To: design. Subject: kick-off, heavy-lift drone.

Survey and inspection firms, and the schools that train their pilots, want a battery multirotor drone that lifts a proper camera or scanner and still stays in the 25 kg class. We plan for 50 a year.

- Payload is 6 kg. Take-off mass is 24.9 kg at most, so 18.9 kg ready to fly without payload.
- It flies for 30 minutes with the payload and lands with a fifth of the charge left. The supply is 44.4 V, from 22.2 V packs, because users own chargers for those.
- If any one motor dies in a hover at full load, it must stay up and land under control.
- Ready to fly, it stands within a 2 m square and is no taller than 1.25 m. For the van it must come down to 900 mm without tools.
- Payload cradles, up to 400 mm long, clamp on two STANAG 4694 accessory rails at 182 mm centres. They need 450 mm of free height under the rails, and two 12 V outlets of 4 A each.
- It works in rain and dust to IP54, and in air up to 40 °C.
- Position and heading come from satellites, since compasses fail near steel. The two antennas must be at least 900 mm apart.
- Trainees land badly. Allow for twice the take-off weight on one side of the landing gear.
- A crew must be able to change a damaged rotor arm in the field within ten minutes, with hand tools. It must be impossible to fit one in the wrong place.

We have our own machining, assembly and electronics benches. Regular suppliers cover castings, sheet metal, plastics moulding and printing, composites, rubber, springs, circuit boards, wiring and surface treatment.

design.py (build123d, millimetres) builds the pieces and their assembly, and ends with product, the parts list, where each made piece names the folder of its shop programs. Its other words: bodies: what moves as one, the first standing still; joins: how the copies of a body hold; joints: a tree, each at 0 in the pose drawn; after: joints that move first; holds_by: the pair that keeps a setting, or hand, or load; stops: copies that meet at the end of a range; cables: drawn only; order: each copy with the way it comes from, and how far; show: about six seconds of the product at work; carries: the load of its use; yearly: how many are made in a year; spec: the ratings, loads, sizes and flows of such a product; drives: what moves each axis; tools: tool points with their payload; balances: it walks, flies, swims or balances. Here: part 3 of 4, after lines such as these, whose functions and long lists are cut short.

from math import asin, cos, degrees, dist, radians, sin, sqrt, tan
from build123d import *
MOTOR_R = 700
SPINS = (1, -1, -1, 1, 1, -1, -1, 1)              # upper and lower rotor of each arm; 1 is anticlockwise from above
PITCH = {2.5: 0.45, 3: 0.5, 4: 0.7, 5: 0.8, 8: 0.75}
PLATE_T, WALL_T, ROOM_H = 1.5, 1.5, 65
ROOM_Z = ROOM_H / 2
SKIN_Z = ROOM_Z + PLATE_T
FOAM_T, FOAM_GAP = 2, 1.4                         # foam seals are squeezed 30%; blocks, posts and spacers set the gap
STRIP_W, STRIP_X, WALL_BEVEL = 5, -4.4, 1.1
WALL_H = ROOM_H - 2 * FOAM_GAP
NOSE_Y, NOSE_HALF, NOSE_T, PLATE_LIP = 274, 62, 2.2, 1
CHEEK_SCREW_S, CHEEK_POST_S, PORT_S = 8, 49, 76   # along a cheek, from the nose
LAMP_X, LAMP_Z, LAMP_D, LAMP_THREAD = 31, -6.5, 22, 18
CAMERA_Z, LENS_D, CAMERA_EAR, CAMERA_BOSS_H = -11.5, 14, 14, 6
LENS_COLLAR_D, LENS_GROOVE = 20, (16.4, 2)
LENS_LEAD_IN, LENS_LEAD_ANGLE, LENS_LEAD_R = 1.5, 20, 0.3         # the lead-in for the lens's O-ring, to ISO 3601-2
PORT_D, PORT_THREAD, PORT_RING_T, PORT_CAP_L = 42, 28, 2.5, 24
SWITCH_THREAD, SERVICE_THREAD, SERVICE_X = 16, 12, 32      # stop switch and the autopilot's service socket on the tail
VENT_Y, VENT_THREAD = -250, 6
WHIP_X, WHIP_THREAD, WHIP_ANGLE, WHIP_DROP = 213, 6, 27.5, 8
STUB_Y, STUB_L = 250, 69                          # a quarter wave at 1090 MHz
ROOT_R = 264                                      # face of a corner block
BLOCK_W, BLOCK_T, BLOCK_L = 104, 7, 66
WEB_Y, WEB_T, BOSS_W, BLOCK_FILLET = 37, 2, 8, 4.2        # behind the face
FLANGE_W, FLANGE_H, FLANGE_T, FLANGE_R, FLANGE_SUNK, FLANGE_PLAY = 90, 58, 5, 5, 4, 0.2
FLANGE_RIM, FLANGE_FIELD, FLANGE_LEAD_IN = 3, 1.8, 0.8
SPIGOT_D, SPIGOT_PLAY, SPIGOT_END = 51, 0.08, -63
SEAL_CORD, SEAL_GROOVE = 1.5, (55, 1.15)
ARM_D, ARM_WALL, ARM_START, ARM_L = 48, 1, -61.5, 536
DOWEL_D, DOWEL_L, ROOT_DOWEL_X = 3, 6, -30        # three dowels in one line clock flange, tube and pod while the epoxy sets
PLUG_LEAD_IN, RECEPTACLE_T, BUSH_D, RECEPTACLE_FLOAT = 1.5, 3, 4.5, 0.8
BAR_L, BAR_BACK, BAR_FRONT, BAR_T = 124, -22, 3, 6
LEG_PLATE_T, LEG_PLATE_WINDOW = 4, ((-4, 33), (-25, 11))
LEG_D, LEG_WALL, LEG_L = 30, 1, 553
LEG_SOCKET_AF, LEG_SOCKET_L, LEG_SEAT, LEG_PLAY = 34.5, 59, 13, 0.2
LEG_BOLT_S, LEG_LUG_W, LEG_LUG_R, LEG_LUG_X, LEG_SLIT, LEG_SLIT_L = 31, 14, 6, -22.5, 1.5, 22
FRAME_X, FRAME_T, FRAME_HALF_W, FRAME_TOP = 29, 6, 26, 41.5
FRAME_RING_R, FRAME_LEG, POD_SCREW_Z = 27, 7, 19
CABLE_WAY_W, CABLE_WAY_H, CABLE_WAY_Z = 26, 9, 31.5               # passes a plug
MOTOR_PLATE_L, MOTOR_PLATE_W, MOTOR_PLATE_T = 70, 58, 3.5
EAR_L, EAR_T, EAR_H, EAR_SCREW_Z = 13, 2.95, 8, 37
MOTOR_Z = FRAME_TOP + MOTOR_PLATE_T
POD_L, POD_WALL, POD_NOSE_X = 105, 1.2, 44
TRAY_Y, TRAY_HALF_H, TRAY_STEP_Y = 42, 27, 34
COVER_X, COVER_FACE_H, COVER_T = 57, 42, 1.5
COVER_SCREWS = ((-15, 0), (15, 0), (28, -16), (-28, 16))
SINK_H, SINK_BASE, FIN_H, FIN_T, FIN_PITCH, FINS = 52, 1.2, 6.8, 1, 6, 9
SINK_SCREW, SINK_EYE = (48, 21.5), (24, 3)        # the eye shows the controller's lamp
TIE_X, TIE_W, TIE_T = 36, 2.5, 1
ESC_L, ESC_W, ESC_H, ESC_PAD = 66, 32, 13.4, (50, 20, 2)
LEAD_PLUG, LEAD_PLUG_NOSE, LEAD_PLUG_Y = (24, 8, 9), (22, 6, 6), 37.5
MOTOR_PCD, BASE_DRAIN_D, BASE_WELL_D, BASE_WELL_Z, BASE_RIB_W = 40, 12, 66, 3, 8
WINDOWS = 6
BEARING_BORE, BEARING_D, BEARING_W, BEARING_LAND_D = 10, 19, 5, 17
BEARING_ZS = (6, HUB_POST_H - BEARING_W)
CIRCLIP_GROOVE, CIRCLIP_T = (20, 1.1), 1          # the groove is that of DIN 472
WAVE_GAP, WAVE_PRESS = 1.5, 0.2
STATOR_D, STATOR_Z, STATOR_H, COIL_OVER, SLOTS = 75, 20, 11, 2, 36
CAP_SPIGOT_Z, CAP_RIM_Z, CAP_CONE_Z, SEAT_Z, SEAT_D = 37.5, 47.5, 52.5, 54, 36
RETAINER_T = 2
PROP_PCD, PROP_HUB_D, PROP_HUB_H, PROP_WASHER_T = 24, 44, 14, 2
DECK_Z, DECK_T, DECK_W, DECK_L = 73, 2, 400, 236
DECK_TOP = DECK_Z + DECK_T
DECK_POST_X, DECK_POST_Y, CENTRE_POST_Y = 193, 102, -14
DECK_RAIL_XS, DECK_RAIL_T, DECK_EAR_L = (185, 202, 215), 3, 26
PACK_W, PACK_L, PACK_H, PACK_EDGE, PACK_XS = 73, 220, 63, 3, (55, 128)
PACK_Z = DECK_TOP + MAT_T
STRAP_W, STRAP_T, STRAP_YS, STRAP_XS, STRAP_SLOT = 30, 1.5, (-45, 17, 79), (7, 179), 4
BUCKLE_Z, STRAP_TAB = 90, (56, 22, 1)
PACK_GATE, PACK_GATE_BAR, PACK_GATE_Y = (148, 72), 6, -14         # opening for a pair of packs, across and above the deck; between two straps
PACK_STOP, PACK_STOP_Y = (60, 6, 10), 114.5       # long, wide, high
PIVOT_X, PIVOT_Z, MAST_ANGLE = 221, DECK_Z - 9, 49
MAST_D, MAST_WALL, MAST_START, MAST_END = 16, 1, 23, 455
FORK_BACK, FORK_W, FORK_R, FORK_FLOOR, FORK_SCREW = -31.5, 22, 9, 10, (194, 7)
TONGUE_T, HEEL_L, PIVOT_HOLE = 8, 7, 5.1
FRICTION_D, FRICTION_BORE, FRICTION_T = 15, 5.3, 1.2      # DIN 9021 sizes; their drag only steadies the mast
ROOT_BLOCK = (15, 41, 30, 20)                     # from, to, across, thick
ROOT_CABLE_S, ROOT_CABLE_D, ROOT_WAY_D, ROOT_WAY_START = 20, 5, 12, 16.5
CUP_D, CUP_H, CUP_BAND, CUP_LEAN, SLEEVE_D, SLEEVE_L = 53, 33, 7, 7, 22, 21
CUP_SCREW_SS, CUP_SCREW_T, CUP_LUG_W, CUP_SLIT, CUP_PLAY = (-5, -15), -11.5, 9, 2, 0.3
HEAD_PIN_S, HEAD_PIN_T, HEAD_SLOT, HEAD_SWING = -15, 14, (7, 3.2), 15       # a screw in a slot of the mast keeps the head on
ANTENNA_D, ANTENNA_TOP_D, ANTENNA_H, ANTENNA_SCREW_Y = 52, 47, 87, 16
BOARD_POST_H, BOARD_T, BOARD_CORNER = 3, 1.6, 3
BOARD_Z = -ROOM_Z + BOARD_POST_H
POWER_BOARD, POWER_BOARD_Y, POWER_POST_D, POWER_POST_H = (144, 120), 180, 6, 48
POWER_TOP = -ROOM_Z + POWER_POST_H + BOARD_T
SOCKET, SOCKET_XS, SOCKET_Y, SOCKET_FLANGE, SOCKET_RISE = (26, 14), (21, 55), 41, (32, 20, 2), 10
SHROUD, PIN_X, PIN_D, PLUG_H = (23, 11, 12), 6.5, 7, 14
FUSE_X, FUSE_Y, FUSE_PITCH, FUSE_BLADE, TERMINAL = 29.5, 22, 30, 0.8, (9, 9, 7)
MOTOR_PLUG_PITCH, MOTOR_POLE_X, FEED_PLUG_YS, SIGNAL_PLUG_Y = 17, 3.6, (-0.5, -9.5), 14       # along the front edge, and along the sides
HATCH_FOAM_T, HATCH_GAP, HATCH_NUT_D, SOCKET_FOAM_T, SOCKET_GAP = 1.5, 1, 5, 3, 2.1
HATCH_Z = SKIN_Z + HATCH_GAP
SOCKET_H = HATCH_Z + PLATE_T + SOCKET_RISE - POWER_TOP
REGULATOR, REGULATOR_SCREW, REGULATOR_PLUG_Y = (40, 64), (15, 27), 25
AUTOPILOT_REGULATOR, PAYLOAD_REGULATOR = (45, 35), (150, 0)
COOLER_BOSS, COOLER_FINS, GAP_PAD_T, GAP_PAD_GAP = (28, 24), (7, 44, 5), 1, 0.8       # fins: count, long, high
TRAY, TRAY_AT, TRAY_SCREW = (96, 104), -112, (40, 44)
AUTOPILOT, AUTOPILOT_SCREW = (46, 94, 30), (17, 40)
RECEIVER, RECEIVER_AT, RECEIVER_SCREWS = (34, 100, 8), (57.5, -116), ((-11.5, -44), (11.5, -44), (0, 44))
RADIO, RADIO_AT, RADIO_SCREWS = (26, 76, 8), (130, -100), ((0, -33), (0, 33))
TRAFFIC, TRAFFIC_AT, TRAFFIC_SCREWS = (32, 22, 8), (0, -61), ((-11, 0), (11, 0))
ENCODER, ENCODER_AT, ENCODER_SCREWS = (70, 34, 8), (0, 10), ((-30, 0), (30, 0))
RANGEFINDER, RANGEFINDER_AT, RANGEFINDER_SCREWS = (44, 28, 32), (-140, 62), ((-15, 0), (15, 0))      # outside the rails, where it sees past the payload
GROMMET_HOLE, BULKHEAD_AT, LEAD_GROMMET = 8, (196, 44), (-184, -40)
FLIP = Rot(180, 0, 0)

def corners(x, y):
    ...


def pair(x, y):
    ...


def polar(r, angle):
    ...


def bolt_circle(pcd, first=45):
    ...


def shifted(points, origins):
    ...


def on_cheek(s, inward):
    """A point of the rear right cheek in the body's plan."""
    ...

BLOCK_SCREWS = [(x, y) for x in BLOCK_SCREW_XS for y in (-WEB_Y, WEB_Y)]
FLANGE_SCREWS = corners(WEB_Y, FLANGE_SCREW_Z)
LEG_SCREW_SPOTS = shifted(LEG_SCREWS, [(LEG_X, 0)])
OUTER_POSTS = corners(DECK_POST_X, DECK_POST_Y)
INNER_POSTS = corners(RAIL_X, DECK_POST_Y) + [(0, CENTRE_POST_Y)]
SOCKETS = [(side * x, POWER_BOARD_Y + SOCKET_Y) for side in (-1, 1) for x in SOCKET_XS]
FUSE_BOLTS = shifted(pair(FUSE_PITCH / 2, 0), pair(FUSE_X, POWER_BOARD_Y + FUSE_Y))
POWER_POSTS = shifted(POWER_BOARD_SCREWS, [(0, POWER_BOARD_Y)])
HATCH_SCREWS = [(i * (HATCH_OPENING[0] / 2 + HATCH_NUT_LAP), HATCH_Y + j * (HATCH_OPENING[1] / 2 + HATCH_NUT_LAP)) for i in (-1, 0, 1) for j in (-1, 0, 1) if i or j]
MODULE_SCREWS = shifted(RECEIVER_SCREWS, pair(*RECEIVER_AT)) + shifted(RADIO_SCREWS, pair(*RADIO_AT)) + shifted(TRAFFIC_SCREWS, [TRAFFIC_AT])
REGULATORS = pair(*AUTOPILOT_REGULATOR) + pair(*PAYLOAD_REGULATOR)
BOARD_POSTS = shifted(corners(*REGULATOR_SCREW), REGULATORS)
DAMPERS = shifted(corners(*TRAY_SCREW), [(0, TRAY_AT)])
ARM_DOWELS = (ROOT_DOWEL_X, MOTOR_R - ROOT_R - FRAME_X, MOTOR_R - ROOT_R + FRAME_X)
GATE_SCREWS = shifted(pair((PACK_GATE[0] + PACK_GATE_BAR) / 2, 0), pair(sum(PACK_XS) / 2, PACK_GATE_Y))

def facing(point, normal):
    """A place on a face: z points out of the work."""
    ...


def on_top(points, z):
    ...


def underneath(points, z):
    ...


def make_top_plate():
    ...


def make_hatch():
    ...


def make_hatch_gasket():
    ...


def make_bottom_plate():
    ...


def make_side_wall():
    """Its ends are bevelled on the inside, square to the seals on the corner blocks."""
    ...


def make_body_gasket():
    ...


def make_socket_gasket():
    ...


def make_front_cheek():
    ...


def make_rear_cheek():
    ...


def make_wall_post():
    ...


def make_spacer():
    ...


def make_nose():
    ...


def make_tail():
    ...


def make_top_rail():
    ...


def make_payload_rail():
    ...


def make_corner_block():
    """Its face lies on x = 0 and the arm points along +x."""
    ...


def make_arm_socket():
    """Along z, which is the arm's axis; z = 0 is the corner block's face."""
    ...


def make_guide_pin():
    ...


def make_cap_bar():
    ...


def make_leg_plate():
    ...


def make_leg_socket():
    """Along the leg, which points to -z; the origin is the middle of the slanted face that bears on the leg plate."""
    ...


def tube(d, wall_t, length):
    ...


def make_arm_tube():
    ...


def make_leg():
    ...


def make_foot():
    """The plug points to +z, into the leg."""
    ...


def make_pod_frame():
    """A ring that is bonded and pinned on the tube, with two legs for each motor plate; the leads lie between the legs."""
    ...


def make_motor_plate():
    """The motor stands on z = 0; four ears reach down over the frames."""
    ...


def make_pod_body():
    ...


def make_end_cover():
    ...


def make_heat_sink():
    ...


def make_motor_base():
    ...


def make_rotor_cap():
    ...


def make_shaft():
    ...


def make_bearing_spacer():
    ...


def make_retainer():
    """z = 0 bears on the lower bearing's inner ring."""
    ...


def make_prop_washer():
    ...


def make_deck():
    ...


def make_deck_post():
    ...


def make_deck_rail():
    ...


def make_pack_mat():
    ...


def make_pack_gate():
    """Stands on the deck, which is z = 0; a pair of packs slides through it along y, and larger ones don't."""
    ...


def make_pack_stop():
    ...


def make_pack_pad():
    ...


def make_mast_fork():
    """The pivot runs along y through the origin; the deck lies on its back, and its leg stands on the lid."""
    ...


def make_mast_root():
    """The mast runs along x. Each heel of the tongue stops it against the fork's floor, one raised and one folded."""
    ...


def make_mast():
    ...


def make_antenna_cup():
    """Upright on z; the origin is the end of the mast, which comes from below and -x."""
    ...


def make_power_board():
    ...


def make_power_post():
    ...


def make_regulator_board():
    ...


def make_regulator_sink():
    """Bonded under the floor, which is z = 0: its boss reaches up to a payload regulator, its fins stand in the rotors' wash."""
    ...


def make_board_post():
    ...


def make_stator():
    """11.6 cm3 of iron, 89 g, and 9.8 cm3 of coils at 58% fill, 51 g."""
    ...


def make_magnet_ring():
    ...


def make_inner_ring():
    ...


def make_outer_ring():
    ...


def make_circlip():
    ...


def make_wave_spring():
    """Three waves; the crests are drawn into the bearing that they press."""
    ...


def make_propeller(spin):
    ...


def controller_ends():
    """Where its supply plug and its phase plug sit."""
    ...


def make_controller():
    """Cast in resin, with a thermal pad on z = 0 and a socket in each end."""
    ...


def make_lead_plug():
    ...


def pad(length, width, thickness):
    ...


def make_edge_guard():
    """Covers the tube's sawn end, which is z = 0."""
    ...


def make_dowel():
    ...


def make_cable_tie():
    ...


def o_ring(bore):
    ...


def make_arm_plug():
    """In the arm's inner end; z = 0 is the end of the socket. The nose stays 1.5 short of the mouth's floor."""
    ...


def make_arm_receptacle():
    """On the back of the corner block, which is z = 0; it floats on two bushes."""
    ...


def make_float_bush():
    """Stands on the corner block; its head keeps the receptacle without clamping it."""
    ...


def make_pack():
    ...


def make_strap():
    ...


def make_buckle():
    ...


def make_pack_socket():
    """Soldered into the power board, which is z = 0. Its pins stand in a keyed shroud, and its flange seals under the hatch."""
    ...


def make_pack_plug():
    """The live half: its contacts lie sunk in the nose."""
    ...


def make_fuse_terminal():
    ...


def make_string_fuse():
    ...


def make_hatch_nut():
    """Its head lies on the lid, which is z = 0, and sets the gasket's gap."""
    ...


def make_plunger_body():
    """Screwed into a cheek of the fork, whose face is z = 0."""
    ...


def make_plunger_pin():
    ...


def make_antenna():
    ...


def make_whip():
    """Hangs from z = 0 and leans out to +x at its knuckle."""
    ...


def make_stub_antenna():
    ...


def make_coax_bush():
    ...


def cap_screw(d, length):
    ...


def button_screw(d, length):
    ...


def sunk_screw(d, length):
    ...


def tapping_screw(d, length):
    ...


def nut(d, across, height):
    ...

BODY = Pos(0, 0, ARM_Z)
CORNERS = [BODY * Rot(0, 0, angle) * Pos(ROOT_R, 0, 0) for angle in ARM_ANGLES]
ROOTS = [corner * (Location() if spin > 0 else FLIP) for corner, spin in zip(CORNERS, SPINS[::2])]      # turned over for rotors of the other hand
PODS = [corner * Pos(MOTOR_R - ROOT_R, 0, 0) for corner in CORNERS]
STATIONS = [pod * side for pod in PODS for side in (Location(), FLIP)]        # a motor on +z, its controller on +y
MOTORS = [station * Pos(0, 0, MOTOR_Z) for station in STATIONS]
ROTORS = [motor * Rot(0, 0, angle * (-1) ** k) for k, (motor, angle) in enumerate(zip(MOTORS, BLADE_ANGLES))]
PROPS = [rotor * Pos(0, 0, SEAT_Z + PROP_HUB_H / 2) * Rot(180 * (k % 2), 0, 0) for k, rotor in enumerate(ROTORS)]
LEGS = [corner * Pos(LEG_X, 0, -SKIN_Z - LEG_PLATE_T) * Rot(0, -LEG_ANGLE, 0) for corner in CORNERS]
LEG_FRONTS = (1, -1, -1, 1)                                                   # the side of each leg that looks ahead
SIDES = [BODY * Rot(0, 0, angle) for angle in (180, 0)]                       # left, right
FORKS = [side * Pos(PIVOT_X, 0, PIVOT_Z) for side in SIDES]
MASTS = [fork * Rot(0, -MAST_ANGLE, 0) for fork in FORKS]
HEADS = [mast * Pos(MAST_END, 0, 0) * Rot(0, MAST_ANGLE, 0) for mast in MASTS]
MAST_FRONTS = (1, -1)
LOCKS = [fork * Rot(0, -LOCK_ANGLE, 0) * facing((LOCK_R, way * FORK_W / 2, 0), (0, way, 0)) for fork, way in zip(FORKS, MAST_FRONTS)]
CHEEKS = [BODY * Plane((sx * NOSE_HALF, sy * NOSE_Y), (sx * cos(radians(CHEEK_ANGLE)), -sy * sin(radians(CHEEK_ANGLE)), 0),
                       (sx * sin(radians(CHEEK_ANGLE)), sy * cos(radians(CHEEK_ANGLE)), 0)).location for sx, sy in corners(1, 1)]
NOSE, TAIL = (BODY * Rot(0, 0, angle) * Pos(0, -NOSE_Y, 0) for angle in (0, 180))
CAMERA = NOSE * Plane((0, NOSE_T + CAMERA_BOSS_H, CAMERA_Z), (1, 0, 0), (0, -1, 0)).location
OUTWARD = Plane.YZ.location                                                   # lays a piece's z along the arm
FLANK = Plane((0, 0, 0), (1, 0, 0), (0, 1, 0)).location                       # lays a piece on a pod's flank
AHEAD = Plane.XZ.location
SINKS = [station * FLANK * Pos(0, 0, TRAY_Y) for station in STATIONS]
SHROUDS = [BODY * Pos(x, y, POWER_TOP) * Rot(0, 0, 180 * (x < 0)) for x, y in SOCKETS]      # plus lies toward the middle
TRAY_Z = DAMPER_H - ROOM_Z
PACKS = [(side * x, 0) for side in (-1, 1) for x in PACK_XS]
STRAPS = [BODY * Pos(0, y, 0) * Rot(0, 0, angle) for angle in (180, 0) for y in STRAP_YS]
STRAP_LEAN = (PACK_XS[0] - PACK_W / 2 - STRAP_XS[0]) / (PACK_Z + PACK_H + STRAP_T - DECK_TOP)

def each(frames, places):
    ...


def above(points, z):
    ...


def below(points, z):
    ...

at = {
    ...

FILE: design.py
    "Cap bar screw": each(CORNERS, on_top(BLOCK_SCREWS[:2], SKIN_Z + BAR_T)),
    "Block screw": each(CORNERS, on_top(BLOCK_SCREWS[2:], SKIN_Z)),
    "Leg plate screw": each(CORNERS, underneath(BLOCK_SCREWS, -SKIN_Z - LEG_PLATE_T)),
    "Arm receptacle": each(CORNERS, [Pos(-BLOCK_L, 0, 0) * OUTWARD]),
    "Float bush": each(CORNERS, [facing((-BLOCK_L, y, 0), (-1, 0, 0)) for y in (-WEB_Y, WEB_Y)]),
    "Receptacle screw": each(CORNERS, [facing((-BLOCK_L - RECEPTACLE_T - 1, y, 0), (-1, 0, 0)) for y in (-WEB_Y, WEB_Y)]),
    "Leg socket": LEGS,
    "Leg socket screw": each(CORNERS, on_top(LEG_SCREW_SPOTS, -SKIN_Z)),
    "Leg": each(LEGS, [Pos(0, 0, -LEG_SEAT) * FLIP]),
    "Foot": each(LEGS, [Pos(0, 0, -LEG_SEAT - LEG_L)]),
    "Leg clamp screw": each(LEGS, [facing((LEG_LUG_X, LEG_LUG_W / 2, LEG_LUG_R - LEG_SOCKET_L), (0, 1, 0))]),
    "Leg bolt": [leg * facing((0, way * LEG_SOCKET_AF / 2, -LEG_BOLT_S), (0, way, 0)) for leg, way in zip(LEGS, LEG_FRONTS)],
    "Leg nut": [leg * facing((0, -way * LEG_SOCKET_AF / 2, -LEG_BOLT_S), (0, -way, 0)) for leg, way in zip(LEGS, LEG_FRONTS)],

    "Arm socket": each(ROOTS, [OUTWARD]),
    "Guide pin": each(ROOTS, [facing((-FLANGE_SUNK, WEB_Y, 0), (-1, 0, 0))]),
    "Root seal": each(CORNERS, [Pos(-FLANGE_SUNK - SEAL_GROOVE[1] / 2, 0, 0) * OUTWARD]),
    "Flange screw": each(CORNERS, each([OUTWARD], on_top(FLANGE_SCREWS, FLANGE_T - FLANGE_SUNK - FLANGE_FIELD))),
    "Arm tube": each(ROOTS, [Pos(ARM_START, 0, 0) * OUTWARD]),
    "Root dowel": each(ROOTS, [Pos(ARM_DOWELS[0], 0, SPIGOT_D / 2 - DOWEL_L - 0.2)]),
    "Arm plug": each(CORNERS, [Pos(SPIGOT_END, 0, 0) * OUTWARD]),
    "Edge guard": each(CORNERS, [Pos(ARM_START + ARM_L, 0, 0) * OUTWARD]),
    "Pod body": PODS,
    "End cover": PODS,
    "Cover screw": each(PODS, each([OUTWARD], on_top(COVER_SCREWS, COVER_X))),
    "Pod frame": each(ROOTS, [Pos(x, 0, 0) for x in ARM_DOWELS[1:]]),
    "Pod dowel": each(ROOTS, [Pos(x, 0, FRAME_RING_R - DOWEL_L - 0.2) for x in ARM_DOWELS[1:]]),
    "Pod screw": each(STATIONS, each([FLANK], on_top(pair(FRAME_X, -POD_SCREW_Z), FRAME_HALF_W + POD_WALL))),
    "Heat sink": SINKS,
    "Controller": SINKS,
    "Lead plug": each(SINKS, controller_ends()),
    "Controller pad": each(SINKS, [Pos(0, 0, -ESC_H) * FLIP]),
    "Heat sink screw": each(SINKS, on_top(corners(*SINK_SCREW), SINK_BASE)),
    "Cable tie": each(STATIONS, on_top(pair(TIE_X, 0), 0)),
    "Motor plate": MOTORS,
    "Ear screw": each(STATIONS, [facing((x, y, EAR_SCREW_Z), (0, y, 0)) for x, y in corners(FRAME_X, MOTOR_PLATE_W / 2)]),

    "Motor base": MOTORS,
    "Motor screw": each(MOTORS, underneath(bolt_circle(MOTOR_PCD), -MOTOR_PLATE_T)),
    "Stator": MOTORS,
    "Bearing outer ring": each(MOTORS, [Pos(0, 0, z) for z in BEARING_ZS]),
    "Bearing inner ring": each(MOTORS, [Pos(0, 0, z) for z in BEARING_ZS]),
    "Bearing spacer": each(MOTORS, [Pos(0, 0, BEARING_ZS[0] + BEARING_W)]),
    "Circlip": each(MOTORS, [Pos(0, 0, BEARING_ZS[0] - CIRCLIP_T)]),
    "Wave spring": each(MOTORS, [Pos(0, 0, BEARING_ZS[1] - WAVE_GAP)]),
    "Rotor cap": ROTORS,
    "Magnet ring": ROTORS,
    "Shaft": ROTORS,
    "Retainer": each(ROTORS, underneath([(0, 0)], BEARING_ZS[0])),
    "Retainer screw": each(ROTORS, underneath([(0, 0)], BEARING_ZS[0] - RETAINER_T)),
    "Anticlockwise propeller": [place for place, spin in zip(PROPS, SPINS) if spin > 0],
    "Clockwise propeller": [place for place, spin in zip(PROPS, SPINS) if spin < 0],
    "Propeller washer": each(ROTORS, [Pos(0, 0, SEAT_Z + PROP_HUB_H)]),
    "Propeller screw": each(ROTORS, on_top(bolt_circle(PROP_PCD), SEAT_Z + PROP_HUB_H + PROP_WASHER_T)),

    "Deck post": above(OUTER_POSTS + INNER_POSTS, SKIN_Z),
    "Deck": above([(0, 0)], DECK_Z),
    "Deck rail": each(SIDES, [Pos(DECK_POST_X, 0, DECK_TOP)]),
    "Deck rail screw": above(OUTER_POSTS, DECK_TOP + DECK_RAIL_T),
    "Deck screw": above(INNER_POSTS, DECK_TOP),
    "Pack mat": above(pair(sum(PACK_XS) / 2, 0), DECK_TOP),
    "Pack gate": above(pair(sum(PACK_XS) / 2, PACK_GATE_Y), DECK_TOP),
    "Gate screw": below(GATE_SCREWS, DECK_Z),
    "Pack stop": above(corners(sum(PACK_XS) / 2, PACK_STOP_Y), DECK_TOP),
    "Pack": above(PACKS, PACK_Z),
    "Pack pad": each(above(PACKS, PACK_Z + PACK_H / 2), [Rot(0, 0, angle) * AHEAD * Pos(0, 0, PACK_L / 2) for angle in (0, 180)]),
    "Strap": STRAPS,
    "Buckle": each(STRAPS, [Plane((STRAP_XS[0] - STRAP_T / 2 + STRAP_LEAN * (BUCKLE_Z - DECK_TOP), 0, BUCKLE_Z), (1, 0, -STRAP_LEAN), (STRAP_LEAN, 0, 1)).location]),
    "Pack plug": each(SHROUDS, [Pos(0, 0, SOCKET_H)]),

    "Mast fork": FORKS,
    "Fork screw": above(corners(*FORK_SCREW), DECK_TOP + DECK_RAIL_T),
    "Fork foot screw": below(corners(*FORK_SCREW), ROOM_Z),
    "Plunger body": LOCKS,
    "Plunger pin": LOCKS,
    "Friction washer": each(FORKS, [facing((0, way * TONGUE_T / 2, 0), (0, way, 0)) for way in (-1, 1)]),
    "Pivot bolt": [fork * facing((0, way * FORK_W / 2, 0), (0, way, 0)) for fork, way in zip(FORKS, MAST_FRONTS)],
    "Pivot nut": [fork * facing((0, -way * FORK_W / 2, 0), (0, -way, 0)) for fork, way in zip(FORKS, MAST_FRONTS)],
    "Mast root": MASTS,
    "Mast": each(MASTS, [Pos(MAST_START, 0, 0) * Rot(0, 90, 0)]),
    "Coax bush": [mast * facing((ROOT_CABLE_S, -way * ROOT_BLOCK[3] / 2, 0), (0, -way, 0)) for mast, way in zip(MASTS, MAST_FRONTS)],
    "Antenna cup": HEADS,
    "Cup screw": [mast * facing((MAST_END + s, way * CUP_LUG_W / 2, CUP_SCREW_T), (0, way, 0)) for mast, way in zip(MASTS, MAST_FRONTS) for s in CUP_SCREW_SS],
    "Cup nut": [mast * facing((MAST_END + s, -way * CUP_LUG_W / 2, CUP_SCREW_T), (0, -way, 0)) for mast, way in zip(MASTS, MAST_FRONTS) for s in CUP_SCREW_SS],
    "Satellite antenna": each(HEADS, [Pos(CUP_LEAN, 0, CUP_H)]),
    "Antenna screw": each(HEADS, underneath([(CUP_LEAN, -ANTENNA_SCREW_Y), (CUP_LEAN, ANTENNA_SCREW_Y)], CUP_H - 5)),
    "Head screw": each(MASTS, [Pos(MAST_END + HEAD_PIN_S, 0, HEAD_PIN_T)]),
    "Whip antenna": each(SIDES, [Pos(WHIP_X, 0, -SKIN_Z)]),
    "Whip nut": above(pair(WHIP_X, 0), -ROOM_Z),
    "Stub antenna": below([(0, STUB_Y)], -SKIN_Z),
    "Stub nut": above([(0, STUB_Y)], -ROOM_Z),

    "Power post": above(POWER_POSTS, POWER_POST_H / 2 - ROOM_Z),
    "Power board": above([(0, POWER_BOARD_Y)], POWER_TOP - BOARD_T),
    "Power board screw": above(POWER_POSTS, POWER_TOP),
    "Pack socket": SHROUDS,
    "Socket gasket": above(SOCKETS, HATCH_Z - SOCKET_GAP),
    "Fuse terminal": above(FUSE_BOLTS, POWER_TOP),
    "String fuse": above(pair(FUSE_X, POWER_BOARD_Y + FUSE_Y), POWER_TOP + TERMINAL[2]),
    "Fuse screw": above(FUSE_BOLTS, POWER_TOP + TERMINAL[2] + FUSE_BLADE),
    "Hatch nut": above(HATCH_SCREWS, SKIN_Z),
    "Hatch gasket": above([(0, 0)], SKIN_Z),
    "Hatch": above([(0, 0)], HATCH_Z),
    "Hatch screw": above(HATCH_SCREWS, HATCH_Z + PLATE_T),
    "Board post": above(BOARD_POSTS, -ROOM_Z),
    "Board screw": below(BOARD_POSTS[:8], -SKIN_Z) + below(BOARD_POSTS[8:], -SKIN_Z - SINK_BASE),
    "Board nut": above(BOARD_POSTS, BOARD_Z + BOARD_T),
    "Regulator board": above(REGULATORS, BOARD_Z),
    "Regulator sink": above(pair(*PAYLOAD_REGULATOR), -SKIN_Z),

    "Gap pad": above(pair(*PAYLOAD_REGULATOR), BOARD_Z - GAP_PAD_GAP),
    "Damper": above(DAMPERS, -ROOM_Z),
    "Damper screw": below(DAMPERS, -SKIN_Z),
    "Damper nut": above(DAMPERS, TRAY_Z + WALL_T),
    "Autopilot tray": above([(0, TRAY_AT)], TRAY_Z),
    "Autopilot": above([(0, TRAY_AT)], TRAY_Z + WALL_T),
    "Autopilot screw": below(shifted(corners(*AUTOPILOT_SCREW), [(0, TRAY_AT)]), TRAY_Z),
    "Satellite receiver": each(above(pair(*RECEIVER_AT), ROOM_Z), [Rot(0, 180, 0)]),
    "Radio": below(pair(*RADIO_AT), ROOM_Z),
    "Traffic receiver": below([TRAFFIC_AT], ROOM_Z),
    "Module screw": above(MODULE_SCREWS, SKIN_Z),
    "Video encoder": below([ENCODER_AT], ROOM_Z),
    "Encoder screw": above(shifted(ENCODER_SCREWS, [ENCODER_AT]), SKIN_Z),
    "Rangefinder": below([RANGEFINDER_AT], -SKIN_Z),
    "Rangefinder screw": above(shifted(RANGEFINDER_SCREWS, [RANGEFINDER_AT]), -ROOM_Z),
    "Lamp": each([NOSE * AHEAD], on_top(pair(LAMP_X, LAMP_Z), 0)),
    "Lamp nut": each([NOSE * AHEAD], underneath(pair(LAMP_X, LAMP_Z), -NOSE_T)),
    "Lens seal": [CAMERA * Pos(0, 0, LENS_LEAD_IN + LENS_GROOVE[1] / 2)],
    "Camera": [CAMERA],
    "Camera screw": each([NOSE * AHEAD], on_top(pair(CAMERA_EAR, CAMERA_Z), 0)),
    "Payload port": each(CHEEKS[:2], [Pos(PORT_S, 0, 0)]),
    "Port nut": each(CHEEKS[:2], underneath([(PORT_S, 0)], -WALL_T)),
    "Port cap": each(CHEEKS[:2], [Pos(PORT_S, 0, PORT_RING_T)]),
    "Stop switch": [TAIL * AHEAD],
    "Switch nut": each([TAIL * AHEAD], underneath([(0, 0)], -NOSE_T)),
    "Service socket": each([TAIL * AHEAD], on_top([(SERVICE_X, 0)], 0)),
    "Service nut": each([TAIL * AHEAD], underneath([(SERVICE_X, 0)], -NOSE_T)),
    "Vent": below([(0, VENT_Y)], -SKIN_Z),
    "Vent nut": above([(0, VENT_Y)], -ROOM_Z),
    "Coax bulkhead": above(pair(*BULKHEAD_AT), SKIN_Z),
    "Bulkhead nut": below(pair(*BULKHEAD_AT), ROOM_Z),
    "Grommet": below([LEAD_GROMMET], -ROOM_Z),
}


def placed(name, piece):
    return [place * piece for place in at[name]]


def share(name, k=0, of=1):
    """The copies of a piece that belong to the k-th of several like units."""
    count = len(at[name]) // of
    return [f"{name}-{k * count + n + 1}" for n in range(count)]


def some(name, first, last):
    return [f"{name}-{n}" for n in range(first, last + 1)]


def spot(frame, point=(0, 0, 0)):
    return [round(v, 3) for v in (frame * Pos(point)).position]


def way_of(frame, way=(0, 0, 1)):
    return [round(v, 5) + 0.0 for v in (frame * Pos(way)).position - frame.position]


def propeller(k):
    return f"{'Anticlockwise' if SPINS[k] > 0 else 'Clockwise'} propeller-{SPINS[:k + 1].count(SPINS[k])}"


# ================================================================ order of assembly
UP, DOWN, ALONG = (0, 0, 1), (0, 0, -1), (1, 0, 0)


def put(copies, travel, way=UP):
    """Copies come in along a way of their own coordinates; those that come the same way share a step."""
    steps = {}
    for copy in copies:
        name, _, number = copy.rpartition("-")
        steps.setdefault(tuple(way_of(at[name][int(number) - 1], way)), []).append(copy)
    return [{"put": batch, "from": list(direction), "travel": travel} for direction, batch in steps.items()]


def group(name, first, *steps):
    return [{"group": name, "steps": [{"put": [first]}, *(step for more in steps for step in more)]}]


def bring(name, frame, way, travel):
    return [{"put": [f"@{name}"], "from": way_of(frame, way), "travel": travel}]


def motor_steps(k):
    def of(name):
        return share(name, k, 8)

    bearings = [{"put": [outer, inner], "from": way_of(MOTORS[k], way), "travel": 15} for outer, inner, way in zip(of("Bearing outer ring"), of("Bearing inner ring"), (DOWN, UP))]
    return (group(f"rotor {k + 1}", *of("Rotor cap"), put(of("Shaft"), 50), put(of("Magnet ring"), 40, DOWN))
            + group(f"motor {k + 1}", *of("Motor base"), bearings[:1], put(of("Circlip"), 10, DOWN), put(of("Bearing spacer"), 35), put(of("Wave spring"), 15), bearings[1:],
                    put(of("Stator"), 30), bring(f"rotor {k + 1}", MOTORS[k], UP, 45), put(of("Retainer"), 10), put(of("Retainer screw"), 20), put(of("Motor plate"), 15, DOWN), put(of("Motor screw"), 15)))


def controller_steps(k):
    def of(name):
        return share(name, k, 8)

    return group(f"controller {k + 1}", *of("Heat sink"), put(of("Controller"), 10, DOWN), put(of("Controller pad"), 5), put(of("Lead plug"), 12))


def arm_steps(k):
    def of(name):
        return share(name, k, 4)

    stations = (2 * k, 2 * k + 1)
    controllers = [step for n in stations for step in bring(f"controller {n + 1}", SINKS[n], UP, 25)]
    motors = [step for n in stations for step in bring(f"motor {n + 1}", MOTORS[n], UP, 20)]
    return (
        [step for n in stations for step in motor_steps(n) + controller_steps(n)]
        + group(f"pod {k + 1}", *of("Pod body"), put(of("Pod frame"), 90), put(of("Pod screw"), 25))
        + group(f"arm {k + 1}", *of("Arm socket"), put(of("Guide pin"), 10), put(of("Arm tube"), 80), put(of("Root dowel"), 10), put(of("Edge guard"), 10),
                bring(f"pod {k + 1}", PODS[k], ALONG, 100), put(of("Pod dowel"), 25), put(of("Arm plug"), 20, DOWN), put(of("Root seal"), 70, DOWN),
                controllers, put(of("Heat sink screw"), 20), [{"put": of("Cable tie"), "in_place": "tied"}], motors, put(of("Ear screw"), 25),
                put(of("End cover"), 20, ALONG), put(of("Cover screw"), 15)))


def corner_steps(k):
    def of(name):
        return share(name, k, 4)

    receptacle = [{"put": of("Arm receptacle") + of("Float bush"), "from": way_of(CORNERS[k], (-1, 0, 0)), "travel": 20}]
    return (group(f"corner {k + 1}", *of("Corner block"), receptacle, put(of("Receptacle screw"), 15), put(some("Joint strip", 2 * k + 1, 2 * k + 2), 5))
            + group(f"leg mount {k + 1}", *of("Leg socket"), put(of("Leg plate"), 10), put(of("Leg socket screw"), 20))
            + bring(f"corner {k + 1}", BODY, UP, 20) + bring(f"leg mount {k + 1}", BODY, DOWN, 20) + put(of("Leg plate screw"), 20))


def leg_steps(k):
    def of(name):
        return share(name, k, 4)

    return (group(f"leg {k + 1}", *of("Leg"), put(of("Foot"), 20, DOWN)) + bring(f"leg {k + 1}", LEGS[k], DOWN, 50)
            + put(of("Leg bolt"), 50) + put(of("Leg nut"), 12) + put(of("Leg clamp screw"), 20))


def mast_steps(k):
    def of(name):
        return share(name, k, 2)

    return (group(f"head {k + 1}", *of("Antenna cup"), put(of("Satellite antenna"), 20), put(of("Antenna screw"), 40))
            + group(f"mast {k + 1}", *of("Mast root"), put(of("Coax bush"), 10), put(of("Mast"), 30), bring(f"head {k + 1}", MASTS[k], ALONG, 30), put(of("Cup screw"), 20), put(of("Cup nut"), 12), put(of("Head screw"), 15))
            + bring(f"mast {k + 1}", FORKS[k], ALONG, 30) + [{"put": of("Friction washer"), "from": list(DOWN), "travel": 20}] + put(of("Pivot bolt"), 40) + put(of("Pivot nut"), 15)
            + put(of("Plunger body") + of("Plunger pin"), 15))


def order():
    steps = [{"put": ["Bottom plate-1"]}] + put(["Body gasket-1"], 5)
    for k in range(4):
        steps += corner_steps(k)
    steps += [{"put": share("Wall post") + share("Spacer") + share("Power post"), "from": list(UP), "travel": 20}]
    steps += put(share("Floor screw"), 15) + put(some("Spacer screw", 1, 5), 15) + put(share("Payload rail"), 15) + put(share("Payload rail screw"), 25)
    steps += put(share("Rangefinder"), 15) + put(share("Rangefinder screw"), 15) + put(share("Vent"), 15) + put(share("Vent nut"), 12)
    steps += put(share("Whip antenna"), 15, DOWN) + put(share("Whip nut"), 12) + put(share("Stub antenna"), 15) + put(share("Stub nut"), 12) + put(share("Grommet"), 10)
    steps += put(share("Regulator sink"), 10, DOWN) + put(share("Gap pad"), 5)
    steps += put(share("Board screw"), 20) + put(share("Board post"), 20) + put(share("Regulator board"), 15) + put(share("Board nut"), 12)
    steps += group("power", "Power board-1", put(share("Fuse terminal") + share("Pack socket"), 10), put(share("Socket gasket"), 20), put(share("String fuse"), 10), put(share("Fuse screw"), 12))
    steps += bring("power", BODY, UP, 15) + put(share("Power board screw"), 35)
    steps += put(share("Damper"), 10) + put(share("Damper screw"), 12)
    steps += group("autopilot", "Autopilot tray-1", put(share("Autopilot"), 10), put(share("Autopilot screw"), 12)) + bring("autopilot", BODY, UP, 15) + put(share("Damper nut"), 12)
    steps += group("camera", "Camera-1", put(share("Lens seal"), 10))
    steps += group("nose", "Nose-1", put(share("Lamp"), 20), put(share("Lamp nut"), 18), bring("camera", CAMERA, DOWN, 15),
                   put(share("Camera screw"), 20), put(some("Joint strip", 9, 10), 5)) + bring("nose", BODY, UP, 70)
    steps += group("tail", "Tail-1", put(share("Stop switch") + share("Service socket"), 25), put(share("Switch nut") + share("Service nut"), 22), put(some("Joint strip", 11, 12), 5))
    steps += bring("tail", BODY, UP, 70) + put(some("Panel screw", 1, 4), 15)
    for k in range(2):
        steps += group(f"cheek {k + 1}", f"Front cheek-{k + 1}", put(share("Payload port", k, 2), 15), put(share("Port nut", k, 2), 12), put(share("Port cap", k, 2), 15))
        steps += bring(f"cheek {k + 1}", BODY, UP, 70)
    steps += [{"put": share("Rear cheek") + share("Side wall"), "from": list(UP), "travel": 70}] + put(share("Wall screw") + some("Panel screw", 5, 12), 15)
    steps += group("lid", "Top plate-1", put(["Body gasket-2"], 5, DOWN), put(share("Satellite receiver") + share("Radio") + share("Traffic receiver") + share("Video encoder"), 10),
                   put(share("Module screw") + share("Encoder screw"), 12), put(share("Hatch nut") + share("Hatch gasket"), 10), put(share("Coax bulkhead"), 12), put(share("Bulkhead nut"), 12),
                   put(share("Mast fork"), 10), put(share("Fork foot screw"), 12), put(share("Top rail"), 10), put(some("Top rail screw", 1, 2), 25), put(share("Top rail nut"), 15))
    steps += bring("lid", BODY, UP, 30) + put(share("Cap bar"), 10)
    steps += put(share("Lid screw") + some("Panel screw", 13, 16) + some("Spacer screw", 6, 7) + some("Top rail screw", 3, 4) + share("Block screw") + share("Cap bar screw"), 25)
    steps += put(share("Hatch"), 20) + put(share("Hatch screw"), 12) + put(share("Deck post"), 15)
    steps += group("deck", "Deck-1", put(share("Pack mat") + some("Pack stop", 1, 2), 10), put(share("Pack gate"), 10), put(share("Gate screw"), 12))
    steps += bring("deck", BODY, UP, 20) + put(share("Deck rail"), 20)
    steps += put(share("Deck screw") + share("Deck rail screw") + share("Fork screw"), 20)
    for k in range(4):
        steps += leg_steps(k)
    for k in range(4):
        steps += arm_steps(k) + bring(f"arm {k + 1}", CORNERS[k], ALONG, 75) + put(share("Flange screw", k, 4), 15)
    steps += mast_steps(0) + mast_steps(1)
    for k in range(8):
        steps += [{"put": [propeller(k)], "from": way_of(MOTORS[k]), "travel": 20}] + put(share("Propeller washer", k, 8), 10) + put(share("Propeller screw", k, 8), 30)
    for k in range(4):
        steps += group(f"pack {k + 1}", f"Pack-{k + 1}", put(share("Pack pad", k, 4), 5)) + bring(f"pack {k + 1}", BODY, (0, 1, 0), 130)
    steps += put(some("Pack stop", 3, 4), 20) + [{"put": share("Buckle"), "from": list(UP), "travel": 80}, {"put": share("Strap"), "in_place": "threaded"}]
    return steps + put(share("Pack plug"), 15)


# ================================================================ cables
RED, BLACK, GREY = "red rubber", "black rubber", "dark grey rubber"
MAIN_WIRE, ARM_WIRE, PHASE_WIRE, LAMP_WIRE, SIGNAL_WIRE, COAX = 8.5, 3.5, 3, 1.6, 2.5, 2       # 6, 14, 16 and 22 AWG; shielded multicore; RG178


def lead(d, finish, frame, corners_, bodies=()):
    """A cable along straight runs, with a bend of a good three diameters at each corner. bodies: those that carry its first corners."""
    points = [Vector(*spot(frame, point)) for point in corners_]
    owners = [*bodies, *["frame"] * (len(points) - len(bodies))]
    runs = [(b - a).normalized() for a, b in zip(points, points[1:])]
    stations = [(owners[0], points[0], runs[0])]
    for owner, point, before, after in zip(owners[1:], points[1:], runs, runs[1:]):
        setback = 3.08 * d * tan(radians(before.get_angle(after)) / 2)
        if (point - before * setback - stations[-1][1]).length > 1:
            stations.append((owner, point - before * setback, before))
        stations.append((owner, point + after * setback, after))
    stations.append((owners[-1], points[-1], runs[-1]))
    return {"d": d, "finish": finish, "through": [[owner, [round(v, 2) for v in point], [round(v, 4) for v in run]] for owner, point, run in stations]}


def twin(points):
    """A red and a black core side by side, in the body."""
    return [lead(LAMP_WIRE, finish, BODY, [(x + side * LAMP_WIRE / 2, y, z) for x, y, z in points]) for finish, side in ((RED, -1), (BLACK, 1))]


def pod_cables(station):
    """From the arm's plug to the tube's end, back through the frames and round into the controller; three phases on to the stator."""
    plug_x, end, turn = ROOT_R + SPIGOT_END + 12 - MOTOR_R, ESC_L / 2 + LEAD_PLUG[2], POD_NOSE_X + 4
    cables = [lead(d, finish, station, [(plug_x, y, 9), (turn, y, 9), (turn, y, CABLE_WAY_Z), (-loop, y, CABLE_WAY_Z), (-loop, LEAD_PLUG_Y, z), (-end, LEAD_PLUG_Y, z)])
              for d, finish, y, z, loop in ((ARM_WIRE, RED, 10, 9.5, 64), (ARM_WIRE, BLACK, 6, 5.5, 67), (SIGNAL_WIRE, GREY, 2.5, 2, 69.5))]
    window = 180 / WINDOWS
    for k in (-1, 0, 1):
        (x, y), = shifted([polar(3.5 * k, window + 90)], [polar(29.5, window)])
        out, low, z = POD_L / 2 + 14 - 3.5 * k, 5 * k - 5, MOTOR_Z + 2
        (ax, ay), = shifted([polar(18, window)], [(x, y)])
        cables.append(lead(PHASE_WIRE, BLACK, station, [(end, LEAD_PLUG_Y, low), (out, LEAD_PLUG_Y, low), (out, TRAY_Y + 2, 22 - 2 * k), (ax, ay, z), (x, y, z), (x, y, MOTOR_Z + STATOR_Z - COIL_OVER)]))
    return cables


BOARD_TOP = BOARD_Z + BOARD_T
AUTOPILOT_Z = TRAY_Z + WALL_T
MODULE_Z = ROOM_Z - RECEIVER[2] / 2
PLUG_Z = POWER_TOP + 2                                                        # the power board's plugs lie flat, and look outward
RADIO_END, ENCODER_FRONT = RADIO_AT[1] + RADIO[1] / 2, ENCODER_AT[1] - ENCODER[1] / 2


def to_autopilot(x, y, z):
    """Down from height z into a socket of the autopilot."""
    return [(x, TRAY_AT + y, z), (x, TRAY_AT + y, AUTOPILOT_Z + 11)]


def from_side(hand, y, out, z):
    """Out of a plug on the power board's side, and down to height z."""
    x = POWER_BOARD[0] / 2
    return [(hand * x, POWER_BOARD_Y + y, PLUG_Z), (hand * (x + out), POWER_BOARD_Y + y, PLUG_Z), (hand * (x + out), POWER_BOARD_Y + y, z)]


def side_cables(k):
    """All that the left (0) or the right (1) half of the body has; the points are those of the right."""
    hand = 2 * k - 1

    def run(d, finish, points, bodies=()):
        return lead(d, finish, BODY, [(hand * x, y, z) for x, y, z in points], bodies)

    def to_arm(angle, across, z=0):
        return [tuple((Rot(0, 0, angle) * Pos(ROOT_R - BLOCK_L - back, across, z)).position) for back in (28, 8)]

    def from_port(z):
        return [(x, -y, z) for x, y in (on_cheek(PORT_S, 9), on_cheek(PORT_S, 55))]

    def to_regulator(place, end):
        x, y = place[0], place[1] + end * REGULATOR_PLUG_Y
        return [(x, y, -14), (x, y, BOARD_TOP)]

    socket_y, front, plug_z, pack_top = POWER_BOARD_Y + SOCKET_Y, POWER_BOARD_Y - POWER_BOARD[1] / 2, POWER_TOP + SOCKET_H + PLUG_H, PACK_Z + PACK_H
    cables = [run(MAIN_WIRE, finish, [(pack + 1.5 * pin, PACK_L / 2, pack_top), (pack + 1.5 * pin, PACK_L / 2 + 35, pack_top), (socket + pin, socket_y, plug_z + 35), (socket + pin, socket_y, plug_z)])
              for pack, socket in zip(PACK_XS, SOCKET_XS) for finish, pin in ((RED, -PIN_X), (BLACK, PIN_X))]
    for plug, pole, across in ((0.5, -1, -10), (0.5, 1, -5), (1.5, -1, 5), (1.5, 1, 10)):
        x, finish = plug * MOTOR_PLUG_PITCH + pole * MOTOR_POLE_X, RED if pole * hand > 0 else BLACK
        rear_x, turn_y = x + 2 * MOTOR_PLUG_PITCH, 80 + 0.9 * across
        cables += [run(ARM_WIRE, finish, [(x, front, PLUG_Z), (x, 55, PLUG_Z), *to_arm(-45, across)]),
                   run(ARM_WIRE, finish, [(rear_x, front, PLUG_Z), (rear_x, turn_y, PLUG_Z), (108 - 0.8 * across, turn_y, 10), *to_arm(45, across)])]
    receiver_end, (bx, by), encoder_side = RECEIVER_AT[1] + RECEIVER[1] / 2, BULKHEAD_AT, ENCODER[0] / 2
    cables += [
        run(PHASE_WIRE, GREY, [*to_autopilot(14, -38, 10)[::-1], *to_arm(-45, 0, 4)]),
        run(PHASE_WIRE, GREY, [*to_autopilot(14, 38, 5)[::-1], (50, -45, -5), (118, 60, -7), *to_arm(45, 0, -4)]),
        run(PHASE_WIRE, RED, [*from_side(1, FEED_PLUG_YS[0], 11, -14), (83, 120, -14), *to_regulator(AUTOPILOT_REGULATOR, 1)]),
        run(PHASE_WIRE, RED, [*from_side(1, FEED_PLUG_YS[1], 17, -14), (89, 135, -14), *to_regulator(PAYLOAD_REGULATOR, 1)]),
        run(PHASE_WIRE, RED, [*to_regulator(AUTOPILOT_REGULATOR, -1)[::-1], (60, -50, -14), (60, -80, -8), (AUTOPILOT[0] / 2, -80, -8)]),
        run(PHASE_WIRE, RED, [*to_regulator(PAYLOAD_REGULATOR, -1)[::-1], (70, -80, -14), (70, -150, -14), *from_port(-5)[::-1]]),
        *twin([(hand * LAMP_X, 16 - NOSE_Y, LAMP_Z), (hand * LAMP_X, -230, LAMP_Z), (hand * 15, -185, CAMERA_Z), (hand * 15, TRAY_AT - AUTOPILOT[1] / 2, CAMERA_Z)]),
        # Each lead from the floor to the lid has a loop that lets the lid rise 100 before it is unplugged
        run(SIGNAL_WIRE, GREY, [*from_port(5), (80, -160, 19), (80, -30, 19), (80, 20, MODULE_Z), (encoder_side, 20, MODULE_Z)]),
        run(SIGNAL_WIRE, GREY, [(RECEIVER_AT[0] - 6, receiver_end, MODULE_Z), (RECEIVER_AT[0] - 6, -20, MODULE_Z), (24, -20, 14), (24, -50, 14), *to_autopilot(6, 38, 14)]),
        run(SIGNAL_WIRE, GREY, [(RADIO_AT[0] - 7, RADIO_END, MODULE_Z), (RADIO_AT[0] - 7, -15, MODULE_Z), (98, -15, 23), (98, -60, 23), *to_autopilot(14, 28, 19)]),
        run(COAX, BLACK, [(WHIP_X, 0, 9 - SKIN_Z), (WHIP_X, 0, 0), (175, 35, 0), (RADIO_AT[0] + 9, 10, 8), (RADIO_AT[0] + 9, -45, MODULE_Z), (RADIO_AT[0] + 9, RADIO_END, MODULE_Z)]),
        run(SIGNAL_WIRE, GREY, [(encoder_side, 0, MODULE_Z), (RADIO_AT[0] - 2, 0, MODULE_Z), (RADIO_AT[0] - 2, RADIO_END, MODULE_Z)]),
        run(COAX, BLACK, [(bx, by, SKIN_Z - 9), (bx, by, 15), (110, 10, 22), (RECEIVER_AT[0] + 8, -20, MODULE_Z), (RECEIVER_AT[0] + 8, receiver_end, MODULE_Z)]),
    ]
    (hx, hz), (rx, rz) = polar(MAST_END + CUP_LEAN / cos(radians(MAST_ANGLE)), MAST_ANGLE), polar(ROOT_CABLE_S, MAST_ANGLE)
    mast, head = MAST_NAMES[k], HEAD_NAMES[k]
    cables.append(run(COAX, BLACK, [(PIVOT_X + hx, 0, PIVOT_Z + polar(MAST_END, MAST_ANGLE)[1] + CUP_H - 10), (PIVOT_X + hx, 0, PIVOT_Z + hz), (PIVOT_X + rx, 0, PIVOT_Z + rz), (PIVOT_X + rx, 22, PIVOT_Z + rz),
                                    (PIVOT_X + 10, by + 22, PIVOT_Z), (bx, by, SKIN_Z + 25), (bx, by, SKIN_Z + 9)], (head, head, mast, mast)))
    cap, (sag, swing) = PORT_RING_T + PORT_CAP_L, ((-26, 6), (-44, 14))[k]
    down = way_of(CHEEKS[k], (0, 1, 0))[2]
    cables.append(lead(1.5, BLACK, CHEEKS[k], [(PORT_S, 0, cap), (PORT_S, 0, cap + 7), (PORT_S + 4, down * (sag + 10), cap + 7), (PORT_S, down * sag, swing + 8),
                                               (PORT_S - 10, down * (sag + 4), 8), (PORT_S - 12, down * -16, 8), (PORT_S - 12, down * -16, PORT_RING_T)]))       # the cap's tether
    return cables


def centre_cables():
    (rx, ry), (gx, gy), rear, front = RANGEFINDER_AT, LEAD_GROMMET, TRAY_AT + AUTOPILOT[1] / 2, TRAY_AT - AUTOPILOT[1] / 2
    camera_y, traffic_end, board_end = NOSE_T + CAMERA_BOSS_H + 12 - NOSE_Y, TRAFFIC_AT[1] + TRAFFIC[1] / 2, POWER_BOARD_Y + POWER_BOARD[1] / 2
    return [
        lead(4.5, BLACK, BODY, [(rx + 10, ry - RANGEFINDER[1] / 2, -55), (rx + 10, 15, -55), (rx + 10, gy, -88), (gx, gy, -88), (gx, gy, -8), (-70, -88, -8), (-AUTOPILOT[0] / 2, -88, -8)]),
        *twin([(-3, camera_y, CAMERA_Z), (-3, front, CAMERA_Z)]),
        *twin([(0, NOSE_Y - 20, 0), (0, board_end + 7, 0), (0, board_end + 7, PLUG_Z), (0, board_end, PLUG_Z)]),
        lead(SIGNAL_WIRE, GREY, BODY, [*from_side(1, SIGNAL_PLUG_Y, 9, -6), (10, 100, -10), (10, rear, -10)]),
        lead(SIGNAL_WIRE, GREY, BODY, [(-SERVICE_X, NOSE_Y - 14, 0), (-SERVICE_X, 220, 0), (-10, 120, -10), (-10, rear, -10)]),
        # These reach the lid, and have loops too
        lead(SIGNAL_WIRE, GREY, BODY, [*from_side(-1, SIGNAL_PLUG_Y, 9, -2), (-75, 50, -2), (-122, 35, 2), (-RADIO_AT[0] - 4, -30, MODULE_Z), (-RADIO_AT[0] - 4, RADIO_END, MODULE_Z)]),
        lead(COAX, GREY, BODY, [(3, camera_y, CAMERA_Z), (3, -235, CAMERA_Z), (60, -200, 5), (30, -170, MODULE_Z), (30, ENCODER_FRONT, MODULE_Z)]),
        lead(COAX, BLACK, BODY, [(0, STUB_Y, 9 - SKIN_Z), (0, STUB_Y, -16), (30, 190, -20), (18, 90, -20), (18, -20, -20), (10, -20, MODULE_Z), (10, traffic_end, MODULE_Z)]),
        lead(COAX, GREY, BODY, [(-8, traffic_end, MODULE_Z), (-8, -25, MODULE_Z), (-8, -25, 5), (-18, 15, 5), (-18, 15, -10), (-18, rear, -10)]),
        lead(SIGNAL_WIRE, GREY, BODY, [(-30, ENCODER_FRONT, MODULE_Z), (-30, -168, MODULE_Z), (-6, -168, 22), *to_autopilot(-6, -28, 22)]),
    ]


# ================================================================ the product
ROTOR_NAMES = [f"{arm} {level} rotor" for arm in ("front left", "front right", "rear right", "rear left") for level in ("upper", "lower")]
MAST_NAMES, HEAD_NAMES, LOCK_NAMES = ([f"{side} {what}" for side in ("left", "right")] for what in ("mast", "antenna head", "mast lock"))
TURNING = ("Rotor cap", "Magnet ring", "Shaft", "Bearing inner ring", "Bearing spacer", "Retainer", "Retainer screw", "Propeller washer", "Propeller screw")
CARBON, BLACK_PLASTIC, BLACK_ANODISED, BRIGHT = "#1d1d1f plastic", "#1a1a1b plastic", "#1b1b1c anodised", "aluminium"
LAMINATE, ALLOY, STRONG_ALLOY = "phenolic laminate", "aluminium 6061-T6", "aluminium 7075-T6"


def made(material, finish, *names, **more):
    return {name: {"folder": name.lower().replace(" ", "_"), "material": material, "finish": finish, **more} for name in names}


def standard(size, *names, finish="stainless steel"):
    return {name: {"bought": size, "finish": finish} for name in names}


def unit(what, material, finish, grams, threads=(), **more):
    return {"bought": what, "material": material, "finish": finish, "grams": grams, **({"threads": list(threads)} if threads else {}), **more}


def thread(male, d, pitch, start, end, x=0, y=0):
    return {"male": male, "d": d, "pitch": pitch, "from": [x, y, start], "to": [x, y, end]}


def m3_holes(points, start=0, end=7):
    return [thread(False, 3, PITCH[3], start, end, x, y) for x, y in points]


def tapped_ends(d, length, depth):
    return [thread(False, d, PITCH[d], end * length / 2, end * (length / 2 - depth)) for end in (-1, 1)]


def panel_nut(d, pitch, height, grams):
    return unit(f"panel nut M{d}x{pitch}", "aluminium", BRIGHT, grams, [thread(False, d, pitch, 0, height)])


def joined(kind, first, second, units):
    """Each copy of first to the copy of second in the same one of several like units."""
    return [[copy, share(second, k, units)[0], kind] for k in range(units) for copy in share(first, k, units)]


def spin(turns, seconds, faster=()):
    return {"move": {name: 360 * way * (turns + (k in faster)) for k, (name, way) in enumerate(zip(ROTOR_NAMES, SPINS))}, "seconds": seconds, "steady": True}


if __name__ == "__main__":
    m3x6, m4x8, m4x12, m3_nut = button_screw(3, 6), button_screw(4, 8), button_screw(4, 12), nut(3, 5.5, 4)
    m5_nut, m6_nut, st29, dowel = nut(5, 8, 6.2), nut(6, 8, 2.5), tapping_screw(2.9, 9.5), make_dowel()
    assembly = Compound(children=[
        *placed("Bottom plate", make_bottom_plate()),  # Bottom plate
        *placed("Top plate", make_top_plate()),  # Top plate
        *placed("Body gasket", make_body_gasket()),  # Body gasket
        *placed("Side wall", make_side_wall()),  # Side wall
        *placed("Front cheek", make_front_cheek()),  # Front cheek
        *placed("Rear cheek", make_rear_cheek()),  # Rear cheek
        *placed("Nose", make_nose()),  # Nose
        *placed("Tail", make_tail()),  # Tail
        *placed("Wall post", make_wall_post()),  # Wall post
        *placed("Spacer", make_spacer()),  # Spacer
        *placed("Top rail", make_top_rail()),  # Top rail
        *placed("Payload rail", make_payload_rail()),  # Payload rail
        *placed("Floor screw", m3x6),  # Floor screw
        *placed("Lid screw", m3x6),  # Lid screw
        *placed("Wall screw", m3x6),  # Wall screw
        *placed("Panel screw", st29),  # Panel screw
        *placed("Spacer screw", m4x8),  # Spacer screw
        *placed("Payload rail screw", m4x12),  # Payload rail screw
        *placed("Top rail screw", m4x12),  # Top rail screw
        *placed("Top rail nut", nut(4, 7, 5)),  # Top rail nut
        *placed("Corner block", make_corner_block()),  # Corner block
        *placed("Joint strip", pad(STRIP_W, WALL_H, FOAM_T)),  # Joint strip
        *placed("Cap bar", make_cap_bar()),  # Cap bar
        *placed("Leg plate", make_leg_plate()),  # Leg plate
        *placed("Cap bar screw", cap_screw(4, 16)),  # Cap bar screw
        *placed("Block screw", m4x8),  # Block screw
        *placed("Leg plate screw", button_screw(4, 14)),  # Leg plate screw
        *placed("Arm receptacle", make_arm_receptacle()),  # Arm receptacle
        *placed("Float bush", make_float_bush()),  # Float bush
        *placed("Receptacle screw", button_screw(3, 10)),  # Receptacle screw
        *placed("Leg socket", make_leg_socket()),  # Leg socket
        *placed("Leg socket screw", cap_screw(5, 12)),  # Leg socket screw
        *placed("Leg", make_leg()),  # Leg
        *placed("Foot", make_foot()),  # Foot
        *placed("Leg clamp screw", cap_screw(4, 14)),  # Leg clamp screw
        *placed("Leg bolt", button_screw(5, 45)),  # Leg bolt
        *placed("Leg nut", m5_nut),  # Leg nut
        *placed("Arm socket", make_arm_socket()),  # Arm socket
        *placed("Guide pin", make_guide_pin()),  # Guide pin
        *placed("Root seal", o_ring(SPIGOT_D)),  # Root seal
        *placed("Flange screw", sunk_screw(4, 10)),  # Flange screw
        *placed("Arm tube", make_arm_tube()),  # Arm tube
        *placed("Root dowel", dowel),  # Root dowel
        *placed("Edge guard", make_edge_guard()),  # Edge guard
        *placed("Arm plug", make_arm_plug()),  # Arm plug
        *placed("Pod body", make_pod_body()),  # Pod body
        *placed("End cover", make_end_cover()),  # End cover
        *placed("Cover screw", st29),  # Cover screw
        *placed("Pod frame", make_pod_frame()),  # Pod frame
        *placed("Pod dowel", dowel),  # Pod dowel
        *placed("Pod screw", m3x6),  # Pod screw
        *placed("Controller", make_controller()),  # Controller
        *placed("Lead plug", make_lead_plug()),  # Lead plug
        *placed("Controller pad", pad(*ESC_PAD)),  # Controller pad
        *placed("Heat sink", make_heat_sink()),  # Heat sink
        *placed("Heat sink screw", tapping_screw(2.2, 6.5)),  # Heat sink screw
        *placed("Cable tie", make_cable_tie()),  # Cable tie
        *placed("Motor plate", make_motor_plate()),  # Motor plate
        *placed("Ear screw", cap_screw(3, 8)),  # Ear screw
        *placed("Motor base", make_motor_base()),  # Motor base
        *placed("Motor screw", sunk_screw(4, 10)),  # Motor screw
        *placed("Stator", make_stator()),  # Stator
        *placed("Bearing outer ring", make_outer_ring()),  # Bearing outer ring
        *placed("Bearing inner ring", make_inner_ring()),  # Bearing inner ring
        *placed("Bearing spacer", make_bearing_spacer()),  # Bearing spacer
        *placed("Circlip", make_circlip()),  # Circlip
        *placed("Wave spring", make_wave_spring()),  # Wave spring
        *placed("Rotor cap", make_rotor_cap()),  # Rotor cap
        *placed("Magnet ring", make_magnet_ring()),  # Magnet ring
        *placed("Shaft", make_shaft()),  # Shaft
        *placed("Retainer", make_retainer()),  # Retainer
        *placed("Retainer screw", m4x8),  # Retainer screw
        *placed("Anticlockwise propeller", make_propeller(1)),  # Anticlockwise propeller
        *placed("Clockwise propeller", make_propeller(-1)),  # Clockwise propeller
        *placed("Propeller washer", make_prop_washer()),  # Propeller washer
        *placed("Propeller screw", cap_screw(4, 25)),  # Propeller screw
        *placed("Deck post", make_deck_post()),  # Deck post
        *placed("Deck", make_deck()),  # Deck
        *placed("Deck rail", make_deck_rail()),  # Deck rail
        *placed("Deck rail screw", m4x12),  # Deck rail screw
        *placed("Deck screw", button_screw(4, 10)),  # Deck screw
        *placed("Pack mat", make_pack_mat()),  # Pack mat
        *placed("Pack gate", make_pack_gate()),  # Pack gate
        *placed("Gate screw", m3x6),  # Gate screw
        *placed("Pack stop", make_pack_stop()),  # Pack stop
        *placed("Pack", make_pack()),  # Pack
        *placed("Pack pad", make_pack_pad()),  # Pack pad
        *placed("Strap", make_strap()),  # Strap
        *placed("Buckle", make_buckle()),  # Buckle
        *placed("Pack plug", make_pack_plug()),  # Pack plug
        *placed("Mast fork", make_mast_fork()),  # Mast fork
        *placed("Fork screw", cap_screw(4, 12)),  # Fork screw
        *placed("Fork foot screw", m4x8),  # Fork foot screw
        *placed("Plunger body", make_plunger_body()),  # Plunger body
        *placed("Plunger pin", make_plunger_pin()),  # Plunger pin
        *placed("Friction washer", tube(FRICTION_D, (FRICTION_D - FRICTION_BORE) / 2, FRICTION_T)),  # Friction washer
        *placed("Pivot bolt", cap_screw(5, 30)),  # Pivot bolt
        *placed("Pivot nut", m5_nut),  # Pivot nut
        *placed("Mast root", make_mast_root()),  # Mast root
        *placed("Mast", make_mast()),  # Mast
        *placed("Coax bush", make_coax_bush()),  # Coax bush
        *placed("Antenna cup", make_antenna_cup()),  # Antenna cup
        *placed("Cup screw", cap_screw(3, 14)),  # Cup screw
        *placed("Cup nut", m3_nut),  # Cup nut
        *placed("Satellite antenna", make_antenna()),  # Satellite antenna
        *placed("Antenna screw", cap_screw(3, 10)),  # Antenna screw
        *placed("Head screw", st29),  # Head screw
        *placed("Whip antenna", make_whip()),  # Whip antenna
        *placed("Whip nut", m6_nut),  # Whip nut
        *placed("Stub antenna", make_stub_antenna()),  # Stub antenna
        *placed("Stub nut", m6_nut),  # Stub nut
        *placed("Power post", make_power_post()),  # Power post
        *placed("Power board", make_power_board()),  # Power board
        *placed("Power board screw", button_screw(3, 8)),  # Power board screw
        *placed("Pack socket", make_pack_socket()),  # Pack socket
        *placed("Socket gasket", make_socket_gasket()),  # Socket gasket
        *placed("Fuse terminal", make_fuse_terminal()),  # Fuse terminal
        *placed("String fuse", make_string_fuse()),  # String fuse
        *placed("Fuse screw", button_screw(5, 6)),  # Fuse screw
        *placed("Hatch nut", make_hatch_nut()),  # Hatch nut
        *placed("Hatch gasket", make_hatch_gasket()),  # Hatch gasket
        *placed("Hatch", make_hatch()),  # Hatch
        *placed("Hatch screw", m3x6),  # Hatch screw
        *placed("Board post", make_board_post()),  # Board post
        *placed("Board screw", button_screw(3, 14)),  # Board screw
        *placed("Board nut", m3_nut),  # Board nut
        *placed("Regulator board", make_regulator_board()),  # Regulator board
        *placed("Regulator sink", make_regulator_sink()),  # Regulator sink
        *placed("Gap pad", pad(*COOLER_BOSS, GAP_PAD_T)),  # Gap pad
